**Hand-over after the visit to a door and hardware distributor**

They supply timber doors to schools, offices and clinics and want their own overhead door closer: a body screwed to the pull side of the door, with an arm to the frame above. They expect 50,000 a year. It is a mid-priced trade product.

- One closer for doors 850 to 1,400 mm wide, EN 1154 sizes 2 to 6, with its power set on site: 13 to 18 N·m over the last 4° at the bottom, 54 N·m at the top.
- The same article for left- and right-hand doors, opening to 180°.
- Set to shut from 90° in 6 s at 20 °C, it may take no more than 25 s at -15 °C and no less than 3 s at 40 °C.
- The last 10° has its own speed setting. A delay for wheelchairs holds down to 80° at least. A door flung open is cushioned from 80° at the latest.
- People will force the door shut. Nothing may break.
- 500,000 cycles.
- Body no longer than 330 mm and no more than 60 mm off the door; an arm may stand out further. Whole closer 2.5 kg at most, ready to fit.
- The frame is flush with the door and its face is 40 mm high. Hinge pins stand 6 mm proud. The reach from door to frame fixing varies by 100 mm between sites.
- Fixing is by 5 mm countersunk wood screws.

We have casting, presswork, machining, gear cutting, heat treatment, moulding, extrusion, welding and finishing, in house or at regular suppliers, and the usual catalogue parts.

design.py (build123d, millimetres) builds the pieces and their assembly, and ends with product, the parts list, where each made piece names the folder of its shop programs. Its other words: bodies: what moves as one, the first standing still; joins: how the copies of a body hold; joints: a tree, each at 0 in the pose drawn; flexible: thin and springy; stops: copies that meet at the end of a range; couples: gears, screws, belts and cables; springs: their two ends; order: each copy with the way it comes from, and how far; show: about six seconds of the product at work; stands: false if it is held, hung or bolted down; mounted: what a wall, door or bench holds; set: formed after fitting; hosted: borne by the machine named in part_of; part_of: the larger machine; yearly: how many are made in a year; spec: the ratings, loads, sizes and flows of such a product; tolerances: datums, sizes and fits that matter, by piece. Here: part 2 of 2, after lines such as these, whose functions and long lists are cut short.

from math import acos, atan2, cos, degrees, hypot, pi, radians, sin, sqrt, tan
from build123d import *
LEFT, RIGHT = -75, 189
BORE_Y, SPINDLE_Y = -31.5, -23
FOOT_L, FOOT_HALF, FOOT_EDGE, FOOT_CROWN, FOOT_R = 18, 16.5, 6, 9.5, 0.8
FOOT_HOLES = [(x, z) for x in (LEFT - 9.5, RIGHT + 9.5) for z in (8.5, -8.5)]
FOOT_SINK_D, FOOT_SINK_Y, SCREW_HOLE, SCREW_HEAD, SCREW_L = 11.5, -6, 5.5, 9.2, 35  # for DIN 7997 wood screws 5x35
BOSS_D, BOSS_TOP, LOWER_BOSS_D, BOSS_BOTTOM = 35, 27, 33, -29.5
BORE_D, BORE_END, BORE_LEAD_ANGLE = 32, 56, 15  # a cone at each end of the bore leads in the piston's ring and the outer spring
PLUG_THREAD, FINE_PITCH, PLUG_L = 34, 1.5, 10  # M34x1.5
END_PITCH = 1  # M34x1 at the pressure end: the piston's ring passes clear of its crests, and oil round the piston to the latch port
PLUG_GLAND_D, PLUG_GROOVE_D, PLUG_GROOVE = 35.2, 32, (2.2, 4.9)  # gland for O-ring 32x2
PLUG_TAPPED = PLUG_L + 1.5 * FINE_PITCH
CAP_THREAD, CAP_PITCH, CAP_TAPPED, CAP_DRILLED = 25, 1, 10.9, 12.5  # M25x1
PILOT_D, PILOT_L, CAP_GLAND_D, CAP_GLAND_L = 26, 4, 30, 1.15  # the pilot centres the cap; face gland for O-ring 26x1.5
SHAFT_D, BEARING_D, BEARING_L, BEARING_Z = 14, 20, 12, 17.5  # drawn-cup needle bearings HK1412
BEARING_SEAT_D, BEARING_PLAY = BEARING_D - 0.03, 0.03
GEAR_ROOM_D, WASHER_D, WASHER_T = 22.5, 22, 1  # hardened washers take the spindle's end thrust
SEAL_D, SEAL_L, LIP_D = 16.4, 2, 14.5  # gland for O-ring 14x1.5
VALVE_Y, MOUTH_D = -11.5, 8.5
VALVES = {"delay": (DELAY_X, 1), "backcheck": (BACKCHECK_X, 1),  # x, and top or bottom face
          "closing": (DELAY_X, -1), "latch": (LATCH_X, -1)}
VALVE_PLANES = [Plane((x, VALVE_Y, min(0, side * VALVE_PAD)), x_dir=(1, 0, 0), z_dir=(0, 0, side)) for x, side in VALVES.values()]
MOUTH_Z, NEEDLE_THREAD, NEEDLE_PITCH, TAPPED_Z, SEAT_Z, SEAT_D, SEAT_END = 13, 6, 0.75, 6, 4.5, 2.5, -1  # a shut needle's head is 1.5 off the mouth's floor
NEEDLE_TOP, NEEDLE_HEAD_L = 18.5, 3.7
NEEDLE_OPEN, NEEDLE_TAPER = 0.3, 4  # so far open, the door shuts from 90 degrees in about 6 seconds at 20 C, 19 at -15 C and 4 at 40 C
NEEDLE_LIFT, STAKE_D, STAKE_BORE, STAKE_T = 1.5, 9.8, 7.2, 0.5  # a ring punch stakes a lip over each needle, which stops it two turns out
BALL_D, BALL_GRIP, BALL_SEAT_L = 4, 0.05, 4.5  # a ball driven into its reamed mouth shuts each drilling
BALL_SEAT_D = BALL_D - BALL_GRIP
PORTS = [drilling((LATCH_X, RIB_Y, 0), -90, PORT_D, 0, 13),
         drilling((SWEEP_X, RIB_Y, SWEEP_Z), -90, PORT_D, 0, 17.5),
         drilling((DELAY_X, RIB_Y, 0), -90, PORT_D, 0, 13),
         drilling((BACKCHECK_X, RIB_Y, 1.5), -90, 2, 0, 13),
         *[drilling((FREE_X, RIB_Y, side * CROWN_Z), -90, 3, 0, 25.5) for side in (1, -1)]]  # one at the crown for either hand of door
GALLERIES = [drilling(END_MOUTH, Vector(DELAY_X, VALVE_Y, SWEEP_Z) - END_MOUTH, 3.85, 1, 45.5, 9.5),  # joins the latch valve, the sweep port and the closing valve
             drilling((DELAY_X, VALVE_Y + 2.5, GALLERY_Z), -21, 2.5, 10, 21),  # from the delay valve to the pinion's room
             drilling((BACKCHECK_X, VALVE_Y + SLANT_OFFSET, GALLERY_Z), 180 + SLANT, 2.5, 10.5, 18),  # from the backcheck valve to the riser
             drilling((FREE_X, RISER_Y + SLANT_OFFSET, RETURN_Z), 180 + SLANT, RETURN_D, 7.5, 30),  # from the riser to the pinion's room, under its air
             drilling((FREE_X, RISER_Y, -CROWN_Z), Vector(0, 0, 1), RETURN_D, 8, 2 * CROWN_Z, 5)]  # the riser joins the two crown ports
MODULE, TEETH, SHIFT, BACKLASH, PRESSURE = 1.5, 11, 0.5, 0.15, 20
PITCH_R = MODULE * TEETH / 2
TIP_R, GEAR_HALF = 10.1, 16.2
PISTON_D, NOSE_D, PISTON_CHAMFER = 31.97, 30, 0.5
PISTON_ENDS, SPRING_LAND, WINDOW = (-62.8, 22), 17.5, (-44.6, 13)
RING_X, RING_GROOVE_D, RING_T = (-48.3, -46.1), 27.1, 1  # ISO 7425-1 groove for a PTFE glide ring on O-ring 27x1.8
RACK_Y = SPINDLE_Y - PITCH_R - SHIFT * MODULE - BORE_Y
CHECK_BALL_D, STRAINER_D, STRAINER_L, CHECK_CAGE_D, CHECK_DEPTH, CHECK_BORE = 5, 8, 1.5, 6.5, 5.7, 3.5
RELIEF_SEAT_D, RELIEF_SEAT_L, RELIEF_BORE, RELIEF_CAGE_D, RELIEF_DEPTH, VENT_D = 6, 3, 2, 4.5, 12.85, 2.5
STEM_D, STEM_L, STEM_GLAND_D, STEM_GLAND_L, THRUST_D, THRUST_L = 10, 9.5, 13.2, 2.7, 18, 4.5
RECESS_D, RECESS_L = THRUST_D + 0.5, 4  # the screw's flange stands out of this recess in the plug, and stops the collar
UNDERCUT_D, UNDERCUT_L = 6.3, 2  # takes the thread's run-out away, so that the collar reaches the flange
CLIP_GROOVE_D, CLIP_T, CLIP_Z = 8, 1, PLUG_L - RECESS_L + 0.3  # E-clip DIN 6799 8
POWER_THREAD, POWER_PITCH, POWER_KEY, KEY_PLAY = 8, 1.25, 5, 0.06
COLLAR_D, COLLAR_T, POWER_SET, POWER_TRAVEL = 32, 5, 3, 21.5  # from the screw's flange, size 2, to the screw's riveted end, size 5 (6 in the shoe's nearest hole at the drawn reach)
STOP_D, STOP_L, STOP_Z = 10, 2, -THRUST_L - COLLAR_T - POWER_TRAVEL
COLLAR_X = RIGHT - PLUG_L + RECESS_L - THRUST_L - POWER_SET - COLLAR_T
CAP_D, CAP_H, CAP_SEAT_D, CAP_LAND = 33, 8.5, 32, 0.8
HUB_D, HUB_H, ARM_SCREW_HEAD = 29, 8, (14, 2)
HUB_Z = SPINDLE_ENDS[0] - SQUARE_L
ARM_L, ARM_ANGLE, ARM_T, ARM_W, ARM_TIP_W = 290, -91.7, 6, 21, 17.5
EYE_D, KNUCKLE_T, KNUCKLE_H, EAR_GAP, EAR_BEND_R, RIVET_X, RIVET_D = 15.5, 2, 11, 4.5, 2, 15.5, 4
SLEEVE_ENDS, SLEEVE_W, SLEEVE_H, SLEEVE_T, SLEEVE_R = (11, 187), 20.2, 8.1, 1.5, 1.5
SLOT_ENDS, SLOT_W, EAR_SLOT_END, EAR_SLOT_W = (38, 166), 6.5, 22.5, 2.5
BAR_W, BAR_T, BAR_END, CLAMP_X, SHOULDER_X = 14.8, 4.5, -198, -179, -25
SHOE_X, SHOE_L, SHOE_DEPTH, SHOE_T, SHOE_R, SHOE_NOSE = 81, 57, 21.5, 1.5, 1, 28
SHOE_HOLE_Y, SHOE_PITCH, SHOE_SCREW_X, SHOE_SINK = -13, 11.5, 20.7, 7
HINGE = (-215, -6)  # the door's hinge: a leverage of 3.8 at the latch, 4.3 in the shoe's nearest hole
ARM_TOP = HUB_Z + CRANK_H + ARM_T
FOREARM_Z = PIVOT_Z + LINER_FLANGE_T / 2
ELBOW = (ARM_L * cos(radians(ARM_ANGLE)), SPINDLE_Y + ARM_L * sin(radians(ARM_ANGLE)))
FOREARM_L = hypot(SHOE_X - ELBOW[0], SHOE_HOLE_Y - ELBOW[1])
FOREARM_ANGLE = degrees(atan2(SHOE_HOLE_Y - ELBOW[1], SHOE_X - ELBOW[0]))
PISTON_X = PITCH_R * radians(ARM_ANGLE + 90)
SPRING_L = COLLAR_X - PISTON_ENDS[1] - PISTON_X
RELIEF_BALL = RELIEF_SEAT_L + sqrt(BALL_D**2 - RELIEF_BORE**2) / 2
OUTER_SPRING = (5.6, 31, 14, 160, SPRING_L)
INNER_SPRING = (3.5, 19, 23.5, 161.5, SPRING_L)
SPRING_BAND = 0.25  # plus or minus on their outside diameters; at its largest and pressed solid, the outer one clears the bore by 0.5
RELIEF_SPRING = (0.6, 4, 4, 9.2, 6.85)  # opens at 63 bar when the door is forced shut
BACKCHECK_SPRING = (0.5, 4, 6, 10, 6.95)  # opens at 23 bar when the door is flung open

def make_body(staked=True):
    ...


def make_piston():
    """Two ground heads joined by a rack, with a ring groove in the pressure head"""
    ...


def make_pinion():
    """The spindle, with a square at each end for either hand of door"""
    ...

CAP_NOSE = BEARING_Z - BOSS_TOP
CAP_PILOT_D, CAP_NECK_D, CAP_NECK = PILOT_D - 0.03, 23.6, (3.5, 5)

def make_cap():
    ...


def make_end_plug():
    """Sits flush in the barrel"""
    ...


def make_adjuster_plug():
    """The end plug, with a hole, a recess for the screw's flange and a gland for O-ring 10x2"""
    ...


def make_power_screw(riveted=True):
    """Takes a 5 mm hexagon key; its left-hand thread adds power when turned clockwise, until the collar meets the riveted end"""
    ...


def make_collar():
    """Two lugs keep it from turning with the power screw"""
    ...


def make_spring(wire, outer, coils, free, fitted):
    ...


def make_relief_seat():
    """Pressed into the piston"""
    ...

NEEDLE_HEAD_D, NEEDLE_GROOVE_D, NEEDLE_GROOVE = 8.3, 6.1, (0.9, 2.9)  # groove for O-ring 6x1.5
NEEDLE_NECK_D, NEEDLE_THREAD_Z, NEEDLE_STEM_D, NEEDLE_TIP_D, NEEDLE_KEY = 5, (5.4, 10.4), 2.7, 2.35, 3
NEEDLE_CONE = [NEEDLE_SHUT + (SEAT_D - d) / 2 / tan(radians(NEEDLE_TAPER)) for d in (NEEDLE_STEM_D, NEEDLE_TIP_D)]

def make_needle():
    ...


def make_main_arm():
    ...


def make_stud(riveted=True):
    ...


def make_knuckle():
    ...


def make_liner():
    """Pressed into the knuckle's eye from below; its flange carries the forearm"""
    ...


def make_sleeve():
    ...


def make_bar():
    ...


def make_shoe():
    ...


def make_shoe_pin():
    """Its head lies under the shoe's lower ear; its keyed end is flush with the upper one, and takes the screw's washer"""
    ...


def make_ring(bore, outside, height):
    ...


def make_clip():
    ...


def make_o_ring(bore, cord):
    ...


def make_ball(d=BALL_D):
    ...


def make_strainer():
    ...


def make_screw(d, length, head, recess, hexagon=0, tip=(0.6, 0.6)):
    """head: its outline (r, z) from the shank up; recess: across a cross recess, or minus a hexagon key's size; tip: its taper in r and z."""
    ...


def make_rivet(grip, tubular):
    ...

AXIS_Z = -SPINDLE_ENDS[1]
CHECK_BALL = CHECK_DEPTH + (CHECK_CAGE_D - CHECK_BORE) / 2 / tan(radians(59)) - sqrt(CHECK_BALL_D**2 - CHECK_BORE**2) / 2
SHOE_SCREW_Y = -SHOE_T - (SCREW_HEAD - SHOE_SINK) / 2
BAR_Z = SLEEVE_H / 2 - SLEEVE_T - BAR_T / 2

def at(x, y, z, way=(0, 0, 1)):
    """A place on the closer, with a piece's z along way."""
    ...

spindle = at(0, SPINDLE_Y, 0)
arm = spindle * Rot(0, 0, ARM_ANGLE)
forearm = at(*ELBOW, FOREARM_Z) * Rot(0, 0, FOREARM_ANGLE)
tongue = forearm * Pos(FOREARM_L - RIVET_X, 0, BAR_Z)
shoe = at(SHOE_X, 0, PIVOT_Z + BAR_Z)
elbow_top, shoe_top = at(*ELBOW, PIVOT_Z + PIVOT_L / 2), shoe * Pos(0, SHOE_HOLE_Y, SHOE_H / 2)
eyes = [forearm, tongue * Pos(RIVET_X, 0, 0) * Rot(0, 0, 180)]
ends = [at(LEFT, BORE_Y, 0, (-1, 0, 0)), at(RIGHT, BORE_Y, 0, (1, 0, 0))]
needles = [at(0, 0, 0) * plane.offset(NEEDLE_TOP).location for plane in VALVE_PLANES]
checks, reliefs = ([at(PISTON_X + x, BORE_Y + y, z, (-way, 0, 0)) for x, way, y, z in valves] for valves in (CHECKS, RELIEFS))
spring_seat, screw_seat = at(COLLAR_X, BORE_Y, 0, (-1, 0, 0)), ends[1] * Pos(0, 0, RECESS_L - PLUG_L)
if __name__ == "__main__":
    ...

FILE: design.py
    ring, ring_w = at(PISTON_X + sum(RING_X) / 2, BORE_Y, 0, (1, 0, 0)), RING_X[1] - RING_X[0] - 0.1
    port_balls, gallery_balls = ([at(*mouth.offset(BALL_D / 2 - seat).origin) for mouth, _, _, seat in ways] for ways in (PORTS, GALLERIES))
    ball, needle, knuckle, liner = make_ball(), make_needle(), make_knuckle(), make_liner()
    fixing_screw = make_screw(5, SCREW_L, [(2.5, 2.5 - SCREW_HEAD / 2), (SCREW_HEAD / 2, 0)], 4.8, tip=(2.3, 6))

    pivot_screw = make_screw(5, 10, [(2.5, 0), (4.75, 0), (4.75, 3.7)], 5)
    arm_screw = make_screw(6, 10, [(3, 0), (ARM_SCREW_HEAD[0] / 2, 0), (ARM_SCREW_HEAD[0] / 2, ARM_SCREW_HEAD[1])], -4)
    lock_washer = make_ring(5.1, 9.2, 1.2)  # pressed flat, without its split

    assembly = Compound(children=[
        at(0, 0, 0) * make_body(),  # Body-1
        *[at(x, FOOT_SINK_Y, z, (0, -1, 0)) * fixing_screw for x, z in FOOT_HOLES],  # Door screw
        *[place * ball for place in port_balls],  # Port ball
        *[place * ball for place in gallery_balls],  # Gallery ball
        *[place * needle for place in needles],  # Needle
        *[place * Pos(0, 0, -sum(NEEDLE_GROOVE) / 2) * make_o_ring(6, 1.5) for place in needles],  # Needle seal
        spindle * Pos(0, 0, BOSS_TOP) * make_cap(),  # Bearing cap-1
        spindle * Pos(0, 0, BOSS_TOP - CAP_GLAND_L / 2) * make_o_ring(PILOT_D, 1.5),  # Cap seal-1
        *[spindle * Pos(0, 0, z) * make_ring(SHAFT_D + BEARING_PLAY, BEARING_D, BEARING_L) for z in (BEARING_Z, -BEARING_Z - BEARING_L)],  # Spindle bearing
        *[spindle * Pos(0, 0, z) * make_ring(SHAFT_D + 0.2, WASHER_D, WASHER_T) for z in (BEARING_Z - WASHER_T, -BEARING_Z)],  # Thrust washer
        *[spindle * Pos(0, 0, side * (BEARING_Z + BEARING_L + SEAL_L / 2)) * make_o_ring(SHAFT_D, 1.5) for side in (1, -1)],  # Spindle seal
        ends[0] * make_end_plug(),  # End plug-1
        ends[1] * make_adjuster_plug(),  # Adjuster plug-1
        *[place * Pos(0, 0, -sum(PLUG_GROOVE) / 2) * make_o_ring(PLUG_GROOVE_D, 2) for place in ends],  # Plug seal
        screw_seat * make_power_screw(),  # Power screw-1
        screw_seat * Pos(0, 0, STEM_GLAND_L / 2) * make_o_ring(STEM_D, 2),  # Power screw seal-1
        screw_seat * Pos(0, 0, CLIP_Z) * make_clip(),  # Power screw clip-1
        at(COLLAR_X, BORE_Y, 0, (1, 0, 0)) * make_collar(),  # Spring collar-1
        spring_seat * make_spring(*OUTER_SPRING),  # Outer spring-1
        spring_seat * make_spring(*INNER_SPRING),  # Inner spring-1
        at(PISTON_X, BORE_Y, 0) * make_piston(),  # Piston-1
        ring * Pos(0, 0, -ring_w / 2) * make_ring(BORE_D - 2 * RING_T, BORE_D, ring_w),  # Piston ring-1
        ring * make_o_ring(27, 1.8),  # Piston seal-1
        *[place * Pos(0, 0, -CHECK_BALL) * make_ball(CHECK_BALL_D) for place in checks],  # Check ball
        *[place * make_strainer() for place in checks],  # Strainer
        *[place * make_relief_seat() for place in reliefs],  # Relief seat
        *[place * Pos(0, 0, -RELIEF_BALL) * ball for place in reliefs],  # Relief ball

        reliefs[0] * Pos(0, 0, -RELIEF_DEPTH - 0.15) * make_spring(*RELIEF_SPRING),  # Relief spring-1
        reliefs[1] * Pos(0, 0, -RELIEF_DEPTH - 0.15) * make_spring(*BACKCHECK_SPRING),  # Backcheck spring-1
        arm * make_pinion(),  # Pinion-1
        arm * Pos(0, 0, HUB_Z) * make_main_arm(),  # Main arm-1
        arm * Pos(0, 0, HUB_Z + HUB_H) * arm_screw,  # Arm screw, thread lock-1
        at(*ELBOW, ARM_TOP) * make_stud(),  # Elbow stud-1
        elbow_top * make_ring(5.3, 15, 1.2),  # Elbow washer-1
        *[place * knuckle for place in eyes],  # Knuckle
        *[place * liner for place in eyes],  # Pivot bush
        forearm * make_sleeve(),  # Forearm sleeve-1
        forearm * Pos(RIVET_X, SLEEVE_W / 2, 0) * Rot(-90, 0, 0) * make_rivet(SLEEVE_W, True),  # Cross rivet-1
        tongue * make_bar(),  # Forearm bar-1
        tongue * Pos(CLAMP_X, 0, BAR_T / 2 + SLEEVE_T) * make_screw(6, 6, [(3, 0), (6.75, 0), (6.75, 0.8), (4.9, 1.4), (4.9, 5.2)], 5.6, 10),  # Clamp screw-1
        tongue * Pos(0, EAR_GAP / 2 + KNUCKLE_T, 0) * Rot(-90, 0, 0) * make_rivet(EAR_GAP + 2 * KNUCKLE_T, False),  # Shoe rivet-1
        shoe * make_shoe(),  # Shoe-1
        shoe_top * Pos(0, 0, -SHOE_T) * make_shoe_pin(),  # Shoe pin-1
        shoe_top * make_ring(5.3, 10, 1),  # Shoe washer-1
        *[place * Pos(0, 0, z) * lock_washer for place, z in ((elbow_top, 1.2), (shoe_top, 1))],  # Lock washer
        *[place * Pos(0, 0, z + 1.2) * pivot_screw for place, z in ((elbow_top, 1.2), (shoe_top, 1))],  # Pivot screw
        *[shoe * Pos(side * SHOE_SCREW_X, SHOE_SCREW_Y, 0) * Rot(90, 0, 0) * fixing_screw for side in (-1, 1)],  # Frame screw
    ])


def point(x, y, z):
    return [x, y, z + AXIS_Z]


def copies(name, count):
    return [f"{name}-{k + 1}" for k in range(count)]


def made(name, material, finish, **more):
    return {name: {"folder": name.lower().replace(" ", "_"), "material": material, "finish": finish, **more}}


def thread(male, d, pitch, z0, z1, x=0, y=0):
    return {"male": male, "d": d, "pitch": pitch, "from": [x, y, z0], "to": [x, y, z1]}


def put(*names, way, travel):
    return {"put": list(names), "from": way, "travel": travel}


def group(name, first, *steps, way, travel):
    """Built aside, then put in."""
    return [{"group": name, "steps": [{"put": [first]}, *steps]}, put("@" + name, way=way, travel=travel)]


def joint(name, kind, on, moves, place, axis, **more):
    return {"name": name, "type": kind, "on": on, "moves": moves, "at": place, "axis": axis, **more}


def fit(place, size, **more):
    return {"at": list(place), "size": size, **more}


def level(place, within):
    return {"at": list(place), "place": within}


def on_forearm(u, z=0):
    return point(ELBOW[0] + u * ALONG[0], ELBOW[1] + u * ALONG[1], FOREARM_Z + z)


def linkage(door):
    """The three pivots' angles with the door open by so many degrees."""
    pivot = Vector(SHOE_X, SHOE_HOLE_Y)
    spindle = Vector(HINGE) + (Vector(0, SPINDLE_Y) - Vector(HINGE)).rotate(Axis.Z, -door)
    span = pivot - spindle
    arm = degrees(atan2(span.Y, span.X) - acos((ARM_L**2 + span.length**2 - FOREARM_L**2) / (2 * ARM_L * span.length)))
    forearm = span - Vector(ARM_L, 0).rotate(Axis.Z, arm)
    swing = degrees(atan2(forearm.Y, forearm.X)) - FOREARM_ANGLE
    return {"shoe pivot": round(swing, 1), "elbow": round(arm - ARM_ANGLE - swing, 1), "spindle": round(arm - ARM_ANGLE + door, 1)}


X, Y, Z, MINUS_X, MINUS_Y, MINUS_Z = [1, 0, 0], [0, 1, 0], [0, 0, 1], [-1, 0, 0], [0, -1, 0], [0, 0, -1]
ALONG = [cos(radians(FOREARM_ANGLE)), sin(radians(FOREARM_ANGLE)), 0]
ACROSS = [-ALONG[1], ALONG[0], 0]
CLAMP_U = FOREARM_L - RIVET_X + CLAMP_X
NEEDLE_SEATED, NEEDLE_OUT = (360 * lift / NEEDLE_PITCH for lift in (-NEEDLE_OPEN, NEEDLE_LIFT))
POWER_RANGE = [360 * (travel - POWER_SET) / POWER_PITCH for travel in (0, POWER_TRAVEL)]
DRIVEN_BALLS = copies("Port ball", len(PORTS)) + copies("Gallery ball", len(GALLERIES))
PAINT = "#c6c6c4 paint"
FLAKE = "#c6c6c4 zinc flake"  # on sleeve and bar, which slide in each other: matt silver like the paint, it covers the track inside and guards it where it scuffs
NBR = {"material": "rubber NBR", "finish": "black rubber"}
BODY_THREADS = [
    thread(False, CAP_THREAD, CAP_PITCH, BOSS_TOP - PILOT_L, BOSS_TOP - CAP_TAPPED, 0, SPINDLE_Y),
    *[thread(False, NEEDLE_THREAD, NEEDLE_PITCH, *[plane.offset(z).origin.Z for z in (MOUTH_Z, TAPPED_Z)], plane.origin.X, VALVE_Y) for plane in VALVE_PLANES],
    *[{"male": False, "d": PLUG_THREAD, "pitch": pitch, "from": [x + way * PLUG_GROOVE[1], BORE_Y, 0], "to": [x + way * PLUG_TAPPED, BORE_Y, 0]}
      for x, way, pitch in ((LEFT, 1, END_PITCH), (RIGHT, -1, FINE_PITCH))]]
PLUG_FITS = [fit((PLUG_GROOVE_D / 2, 0, -sum(PLUG_GROOVE) / 2), "h9")]

product = {
    "name": "Overhead hydraulic door closer",
    "yearly": 50000,
    "part_of": "door",
    "stands": False,
    "mounted": ["Body-1", "Shoe-1", *copies("Door screw", 4), *copies("Frame screw", 2)],
    "pieces": {
        **made("Body", "aluminium A380", PAINT, threads=BODY_THREADS, set=True),
        **made("Piston", "steel C45", "steel"),
        **made("Pinion", "case-hardening steel 16MnCr5", "steel"),
        **made("Bearing cap", "aluminium 6061-T6", "aluminium", threads=[thread(True, CAP_THREAD, CAP_PITCH, -CAP_NECK[1], CAP_NOSE)]),
        **made("End plug", "aluminium 6061-T6", "aluminium", threads=[thread(True, PLUG_THREAD, END_PITCH, -PLUG_GROOVE[1], -PLUG_L)]),
        **made("Adjuster plug", "aluminium 6061-T6", "aluminium", threads=[thread(True, PLUG_THREAD, FINE_PITCH, -PLUG_GROOVE[1], -PLUG_L)]),
        # The thread of screw and collar is left-handed; only their couple says so
        **made("Power screw", "bolt steel 23MnB4", "zinc steel", threads=[thread(True, POWER_THREAD, POWER_PITCH, -THRUST_L - UNDERCUT_L, STOP_Z)], set=True),
        **made("Spring collar", "structural steel S355", "steel", threads=[thread(False, POWER_THREAD, POWER_PITCH, 0, COLLAR_T)]),
        **made("Outer spring", "spring steel", "steel"),
        **made("Inner spring", "spring steel", "steel"),
        **made("Relief spring", "spring steel", "steel"),
        **made("Backcheck spring", "spring steel", "steel"),
        **made("Relief seat", "brass C360", "brass"),
        **made("Needle", "brass C360", "nickel", threads=[thread(True, NEEDLE_THREAD, NEEDLE_PITCH, -NEEDLE_THREAD_Z[0], -NEEDLE_THREAD_Z[1])]),
        **made("Main arm", "steel C45", PAINT),
        **made("Elbow stud", "cold-heading steel C10C", "zinc steel", set=True),
        **made("Knuckle", "steel DC01", PAINT),
        **made("Pivot bush", "acetal (POM)", "black plastic"),
        **made("Forearm sleeve", "steel DC01", FLAKE),
        **made("Forearm bar", "mild steel S235", FLAKE),
        **made("Shoe", "steel DC01", PAINT),
        **made("Shoe pin", "cold-heading steel C10C", "zinc steel"),
        **{name: {"bought": f"countersunk wood screw DIN 7997 5x{SCREW_L}", "material": "steel", "finish": "zinc steel", "hosted": True,
                  "threads": [thread(True, 5, -2.2, -2.5, -SCREW_L)]} for name in ("Door screw", "Frame screw")},
        "Arm screw, thread lock": {"bought": "socket screw M6x10 with a flat wafer head 14x2", "material": "steel", "finish": "zinc steel", "threads": [thread(True, 6, 1, 0, -10)]},
        "Pivot screw": {"bought": "ISO7045 M5x10", "finish": "zinc steel"},
        "Clamp screw": {"bought": "hexagon screw M6x6 with serrated flange and cross recess", "material": "steel", "finish": "zinc steel", "threads": [thread(True, 6, 1, 0, -6)]},
        "Lock washer": {"bought": "spring lock washer DIN 127 M5", "material": "spring steel", "finish": "zinc steel"},
        "Elbow washer": {"bought": "wide washer DIN 9021 M5", "material": "steel", "finish": "zinc steel"},
        "Power screw clip": {"bought": "DIN6799 8"},
        "Shoe washer": {"bought": "ISO7089 M5"},
        "Cross rivet": {"bought": "semi-tubular rivet 4x22", "material": "steel", "finish": "zinc steel", "set": True},
        "Check ball": {"bought": "BALL 5"},
        "Shoe rivet": {"bought": "RIVET 4x8.5"},
        "Spindle bearing": {"bought": "drawn-cup needle bearing HK1412, 14x20x12", "material": "steel", "finish": "steel", "grams": 10.5},
        "Thrust washer": {"bought": "hardened thrust washer 14x22x1", "material": "steel", "finish": "steel"},
        "Piston ring": {"bought": "PTFE glide ring 32x30x2.1", "material": "PTFE", "finish": "brown plastic", "flexible": True},
        "Strainer": {"bought": "press-in oil strainer 8x1.5", "material": "brass", "finish": "brass"},
        **{name: {"bought": "BALL 4"} for name in ("Port ball", "Gallery ball", "Relief ball")},
        **{name: {"bought": f"ORING {size}", **NBR} for name, size in (
            ("Needle seal", "6x1.5"), ("Cap seal", "26x1.5"), ("Spindle seal", "14x1.5"), ("Plug seal", "32x2"), ("Power screw seal", "10x2"), ("Piston seal", "27x1.8"))},
    },
    # The valve balls lift off their seats in the piston
    "bodies": {
        "shoe": ["Shoe-1", "Shoe pin-1", "Shoe washer-1", "Lock washer-2", "Pivot screw-2", *copies("Frame screw", 2)],
        "shoe knuckle": ["Knuckle-2", "Pivot bush-2", "Shoe rivet-1"],
        "bar": ["Forearm bar-1"],
        "clamp": ["Clamp screw-1"],
        "sleeve": ["Forearm sleeve-1", "Cross rivet-1"],
        "elbow knuckle": ["Knuckle-1", "Pivot bush-1"],
        "main arm": ["Pinion-1", "Main arm-1", "Arm screw, thread lock-1", "Elbow stud-1", "Elbow washer-1", "Lock washer-1", "Pivot screw-1"],
        "body": ["Body-1", *copies("Door screw", 4), *DRIVEN_BALLS, "Bearing cap-1", "Cap seal-1", *copies("Spindle bearing", 2), *copies("Thrust washer", 2),
                 *copies("Spindle seal", 2), "End plug-1", "Adjuster plug-1", *copies("Plug seal", 2), "Power screw seal-1", "Outer spring-1", "Inner spring-1"],
        "piston": ["Piston-1", *copies("Check ball", 2), *copies("Strainer", 2), *copies("Relief seat", 2), *copies("Relief ball", 2),
                   "Relief spring-1", "Backcheck spring-1", "Piston ring-1", "Piston seal-1"],
        "power screw": ["Power screw-1", "Power screw clip-1"],
        "collar": ["Spring collar-1"],  # the main springs work between it and the piston
        **{f"{name} needle": [f"Needle-{k}", f"Needle seal-{k}"] for k, name in enumerate(VALVES, 1)},
    },
    # Balls and strainers are pressed in with retaining compound, and plugs and cap get thread sealant
    "joins": [
        *[[ball, "Body-1", "press"] for ball in DRIVEN_BALLS],
        ["Spindle bearing-1", "Bearing cap-1", "press"], ["Spindle bearing-2", "Body-1", "press"],
        *[[bush, knuckle, "press"] for bush, knuckle in zip(copies("Pivot bush", 2), copies("Knuckle", 2))],
        *[[insert, "Piston-1", "press"] for insert in copies("Strainer", 2) + copies("Relief seat", 2)],
        ["Elbow stud-1", "Main arm-1", "stake"],
    ],
    # From the frame to the door. The door's hinge closes this chain and carries the closer, and the frame stops it at 0
    "joints": [
        joint("shoe pivot", "hinge", "shoe", "shoe knuckle", on_forearm(FOREARM_L), Z, range=[-75, 90]),
        # The rivets only stiffen the two tilts; in use the heights of door and frame set them
        joint("shoe tilt", "hinge", "shoe knuckle", "bar", on_forearm(FOREARM_L - RIVET_X, BAR_Z), ACROSS, range=[-62, 90], holds_by=["Knuckle-2", "Forearm bar-1"]),
        joint("clamp", "screw", "bar", "clamp", on_forearm(CLAMP_U), Z, pitch=1, range=[0, 1800], comes_out=True),
        joint("length", "slide", "bar", "sleeve", on_forearm(0), ALONG, range=[CLAMP_U + 3 - SLOT_ENDS[1], CLAMP_U - 3 - SLOT_ENDS[0]], after={"clamp": 360}, holds_by=["Clamp screw-1", "Forearm sleeve-1"]),
        joint("elbow tilt", "hinge", "sleeve", "elbow knuckle", on_forearm(RIVET_X), ACROSS, range=[-6.5, 90], holds_by=["Knuckle-1", "Forearm sleeve-1"]),
        joint("elbow", "hinge", "elbow knuckle", "main arm", on_forearm(0), Z),
        joint("spindle", "hinge", "main arm", "body", point(0, SPINDLE_Y, 0), MINUS_Z, range=[-13.5, 238], holds_by="load"),
        joint("piston", "slide", "body", "piston", point(0, BORE_Y, 0), X),
        joint("power", "hinge", "body", "power screw", point(RIGHT, BORE_Y, 0), MINUS_X, range=POWER_RANGE),
        joint("collar", "slide", "body", "collar", point(COLLAR_X, BORE_Y, 0), MINUS_X),
        *[joint(name, "screw", "body", f"{name} needle", point(x, VALVE_Y, 0), [0, 0, side], pitch=NEEDLE_PITCH,
                range=[NEEDLE_SEATED, NEEDLE_OUT], holds_by=[f"Needle seal-{k}", "Body-1"]) for k, (name, (x, side)) in enumerate(VALVES.items(), 1)],
    ],
    "stops": [*[{"joint": "collar", "at": travel - POWER_SET, "between": ["Spring collar-1", "Power screw-1"]} for travel in (0, POWER_TRAVEL)],
              *[{"joint": name, "at": NEEDLE_OUT, "between": [f"Needle-{k}", "Body-1"]} for k, name in enumerate(VALVES, 1)]],
    "couples": [
        {"follows": "piston", "drive": "spindle", "ratio": radians(PITCH_R), "between": ["Piston-1", "Pinion-1"]},
        {"follows": "collar", "drive": "power", "ratio": POWER_PITCH / 360, "left": True, "between": ["Spring collar-1", "Power screw-1"]},
    ],
    "springs": [{"copy": spring, "from": ["collar", point(COLLAR_X, BORE_Y, 0)], "to": ["piston", point(COLLAR_X - SPRING_L, BORE_Y, 0)]}
                for spring in ("Outer spring-1", "Inner spring-1")],
    "order": [
        {"group": "closer", "steps": [
            {"put": ["Body-1"]},
            put(*copies("Port ball", len(PORTS)), way=Y, travel=15),
            *[put(ball, way=list(mouth.z_dir), travel=30) for ball, (mouth, *_) in zip(copies("Gallery ball", len(GALLERIES)), GALLERIES)],
            put("Spindle seal-2", way=Z, travel=65),
            put("Spindle bearing-2", way=Z, travel=60),
            put("Thrust washer-2", way=Z, travel=50),
            *group("piston", "Piston-1",
                   put("Piston seal-1", way=MINUS_X, travel=20),
                   put("Piston ring-1", way=MINUS_X, travel=20),  # stretched on over a cone, and sized in a sleeve
                   put("Check ball-1", "Relief spring-1", way=MINUS_X, travel=20),
                   put("Strainer-1", "Relief ball-1", way=MINUS_X, travel=20),
                   put("Relief seat-1", way=MINUS_X, travel=10),
                   put("Check ball-2", "Backcheck spring-1", way=X, travel=20),
                   put("Strainer-2", "Relief ball-2", way=X, travel=20),
                   put("Relief seat-2", way=X, travel=10), way=MINUS_X, travel=125),
            *group("end plug", "End plug-1", put("Plug seal-1", way=X, travel=12), way=MINUS_X, travel=35),
            # With the piston against the end plug, the pinion is meshed with its dot to the front, 15 degrees toward that plug
            put("Pinion-1", way=Z, travel=75),
            put("Thrust washer-1", way=Z, travel=30),
            *group("cap", "Bearing cap-1",
                   put("Spindle seal-1", "Cap seal-1", way=MINUS_Z, travel=15),
                   put("Spindle bearing-1", way=MINUS_Z, travel=15), way=Z, travel=30),
            *[step for k, (name, (x, side)) in enumerate(VALVES.items(), 1) for step in group(
                f"{name} needle", f"Needle-{k}", put(f"Needle seal-{k}", way=[0, 0, side], travel=5), way=[0, 0, side], travel=25)],
            # The needles are staked in, and the body is filled with wide-temperature oil (ISO VG 22, viscosity index 350) but for 3 cm3 of air.
            # The test strokes drive that air into the pinion's room, where it takes up the oil's expansion; the oil is no piece
            put("Outer spring-1", "Inner spring-1", way=X, travel=190),
            *group("adjuster", "Adjuster plug-1",
                   put("Plug seal-2", "Power screw seal-1", way=MINUS_X, travel=12),
                   *group("power screw", "Spring collar-1", put("Power screw-1", way=X, travel=35), way=MINUS_X, travel=18),
                   put("Power screw clip-1", way=MINUS_Y, travel=15), way=X, travel=60),
            *group("main arm", "Main arm-1", put("Elbow stud-1", way=Z, travel=15), way=Z, travel=15),
            put("Arm screw, thread lock-1", way=Z, travel=15)]},
        {"put": ["Shoe-1"]},
        put(*copies("Frame screw", 2), way=MINUS_Y, travel=60),
        *group("shoe end", "Knuckle-2",
               put("Pivot bush-2", way=MINUS_Z, travel=15),
               put("Forearm bar-1", way=Z, travel=15),
               put("Shoe rivet-1", way=ACROSS, travel=15), way=MINUS_Y, travel=20),
        put("Shoe pin-1", way=MINUS_Z, travel=18),
        put("Shoe washer-1", way=Z, travel=5),
        put("Lock washer-2", way=Z, travel=5),
        put("Pivot screw-2", way=Z, travel=12),
        *group("elbow end", "Knuckle-1",
               put("Pivot bush-1", way=MINUS_Z, travel=15),
               put("Forearm sleeve-1", way=ALONG, travel=15),
               put("Cross rivet-1", way=ACROSS, travel=25), way=[-a for a in ALONG], travel=90),
        put("Clamp screw-1", way=Z, travel=8),
        # On site the closer is screwed to the door first, and its arm is wound round to meet the forearm
        put("@closer", way=MINUS_Z, travel=20),
        put(*copies("Door screw", 4), way=MINUS_Y, travel=85),
        put("Elbow washer-1", way=Z, travel=5),
        put("Lock washer-1", way=Z, travel=5),
        put("Pivot screw-1", way=Z, travel=12),
    ],

    "tolerances": {
        "Body": {"general": "ISO 2768-mK", "features": [
            fit((WINDOW[0], BORE_Y, 0), "H6", d=BORE_D, ra=0.4),
            fit((0, SPINDLE_Y, -BEARING_Z - BEARING_L / 2), "H6", d=BEARING_SEAT_D, position=0.05),
            fit((0, SPINDLE_Y, BOSS_TOP - PILOT_L + 1), "H7", d=PILOT_D, position=0.05),
            fit((0, SPINDLE_Y, -BEARING_Z - BEARING_L - SEAL_L / 2), "H9", d=SEAL_D),
            *[fit((x, BORE_Y, 0), "H8", d=PLUG_GLAND_D, position=0.1) for x in (LEFT + sum(PLUG_GROOVE) / 2, RIGHT - sum(PLUG_GROOVE) / 2)],
            *[fit(plane.offset(NEEDLE_TOP - 2).origin, "H9", d=MOUTH_D) for plane in VALVE_PLANES],
            *[fit(plane.offset(SEAT_Z - 1).origin, "H7", d=SEAT_D, ra=0.8) for plane in VALVE_PLANES],
            *[fit(mouth.offset(BALL_D / 2 - seat).origin, "H7", d=BALL_SEAT_D) for mouth, _, _, seat in PORTS + GALLERIES],
            level((CAP_SEAT_D / 2, SPINDLE_Y, BOSS_TOP), 0.05), level((CAP_GLAND_D / 2 - 1, SPINDLE_Y, BOSS_TOP - CAP_GLAND_L), 0.05),
            level((WASHER_D / 2 - 0.5, SPINDLE_Y, -BEARING_Z), 0.05)]},
        "Piston": {"general": "ISO 2768-mK", "features": [
            fit((0, -PISTON_D / 2, 0), "h5", ra=0.4), fit((sum(RING_X) / 2, -RING_GROOVE_D / 2, 0), "h9"), level((pi * MODULE / 2, RACK_Y + MODULE, 0), 0.04)]},
        "Pinion": {"general": "ISO 2768-mK", "features": [
            *[fit((SHAFT_D / 2, 0, side * (BEARING_Z + BEARING_L / 2)), "h6", ra=0.2) for side in (1, -1)],
            *[level((PITCH_R, 0, side * GEAR_HALF), 0.05) for side in (1, -1)]]},
        "Bearing cap": {"general": "ISO 2768-mK", "features": [
            fit((BEARING_SEAT_D / 2, 0, CAP_NOSE + BEARING_L / 2), "H6", position=0.03), fit((CAP_PILOT_D / 2, 0, -2), "h7"),
            fit((SEAL_D / 2, 0, CAP_NOSE + BEARING_L + SEAL_L / 2), "H9"), level((WASHER_D / 2, 0, CAP_NOSE), 0.05)]},
        "End plug": {"general": "ISO 2768-mK", "features": PLUG_FITS},
        "Adjuster plug": {"general": "ISO 2768-mK", "features": [*PLUG_FITS, fit((STEM_GLAND_D / 2, 0, RECESS_L + STEM_GLAND_L - PLUG_L - 1), "H9")]},
        "Needle": {"general": "ISO 2768-mK", "features": [
            fit((NEEDLE_GROOVE_D / 2, 0, -sum(NEEDLE_GROOVE) / 2), "h9"), level((NEEDLE_HEAD_D / 2 - 0.5, 0, -NEEDLE_HEAD_L), 0.05),
            # One pass finishes cone and stem, and the stem's band holds for both: a ring gauge of the seat's size stops within 0.1 of NEEDLE_SHUT
            fit((NEEDLE_STEM_D / 2, 0, 1 - NEEDLE_CONE[0]), "js9", ra=0.8)]},
        **{name: {"features": [fit((outer / 2, 0, fitted / 2), [-SPRING_BAND, SPRING_BAND])]}
           for name, (_, outer, _, _, fitted) in (("Outer spring", OUTER_SPRING), ("Inner spring", INNER_SPRING))},
    },
    "spec": {
        "size": [RIGHT - LEFT + 2 * FOOT_L, None, None],
        "grams": 2000,
        "celsius": [-20, 50],
        "work": [{"drive": "spindle", "by": "arm", "out": "piston", "travel": 34}],
        "loads": [{"joint": "spindle", "newton_metres": 50}, {"in": "Body-1", "bar": 63}],  # at full power, with the relief valves open
        "flows": [{"of": "hydraulic oil", "bar": 40, "in": point(LEFT + PLUG_L + 1, BORE_Y, 0), "out": point(WINDOW[0] / 2, SPINDLE_Y, 0),
                   "open": {"latch": NEEDLE_OUT}, "shut": {"latch": NEEDLE_SEATED}}],
    },
    "show": [{"move": linkage(door), "seconds": seconds, "steady": True} for doors, seconds in (
        ((4, 10, 18, 28, 40, 55, 70, 85, 100), 0.2), ((85, 70, 55, 40, 28, 18), 0.5), ((10, 4, 0), 0.3)) for door in doors],
}
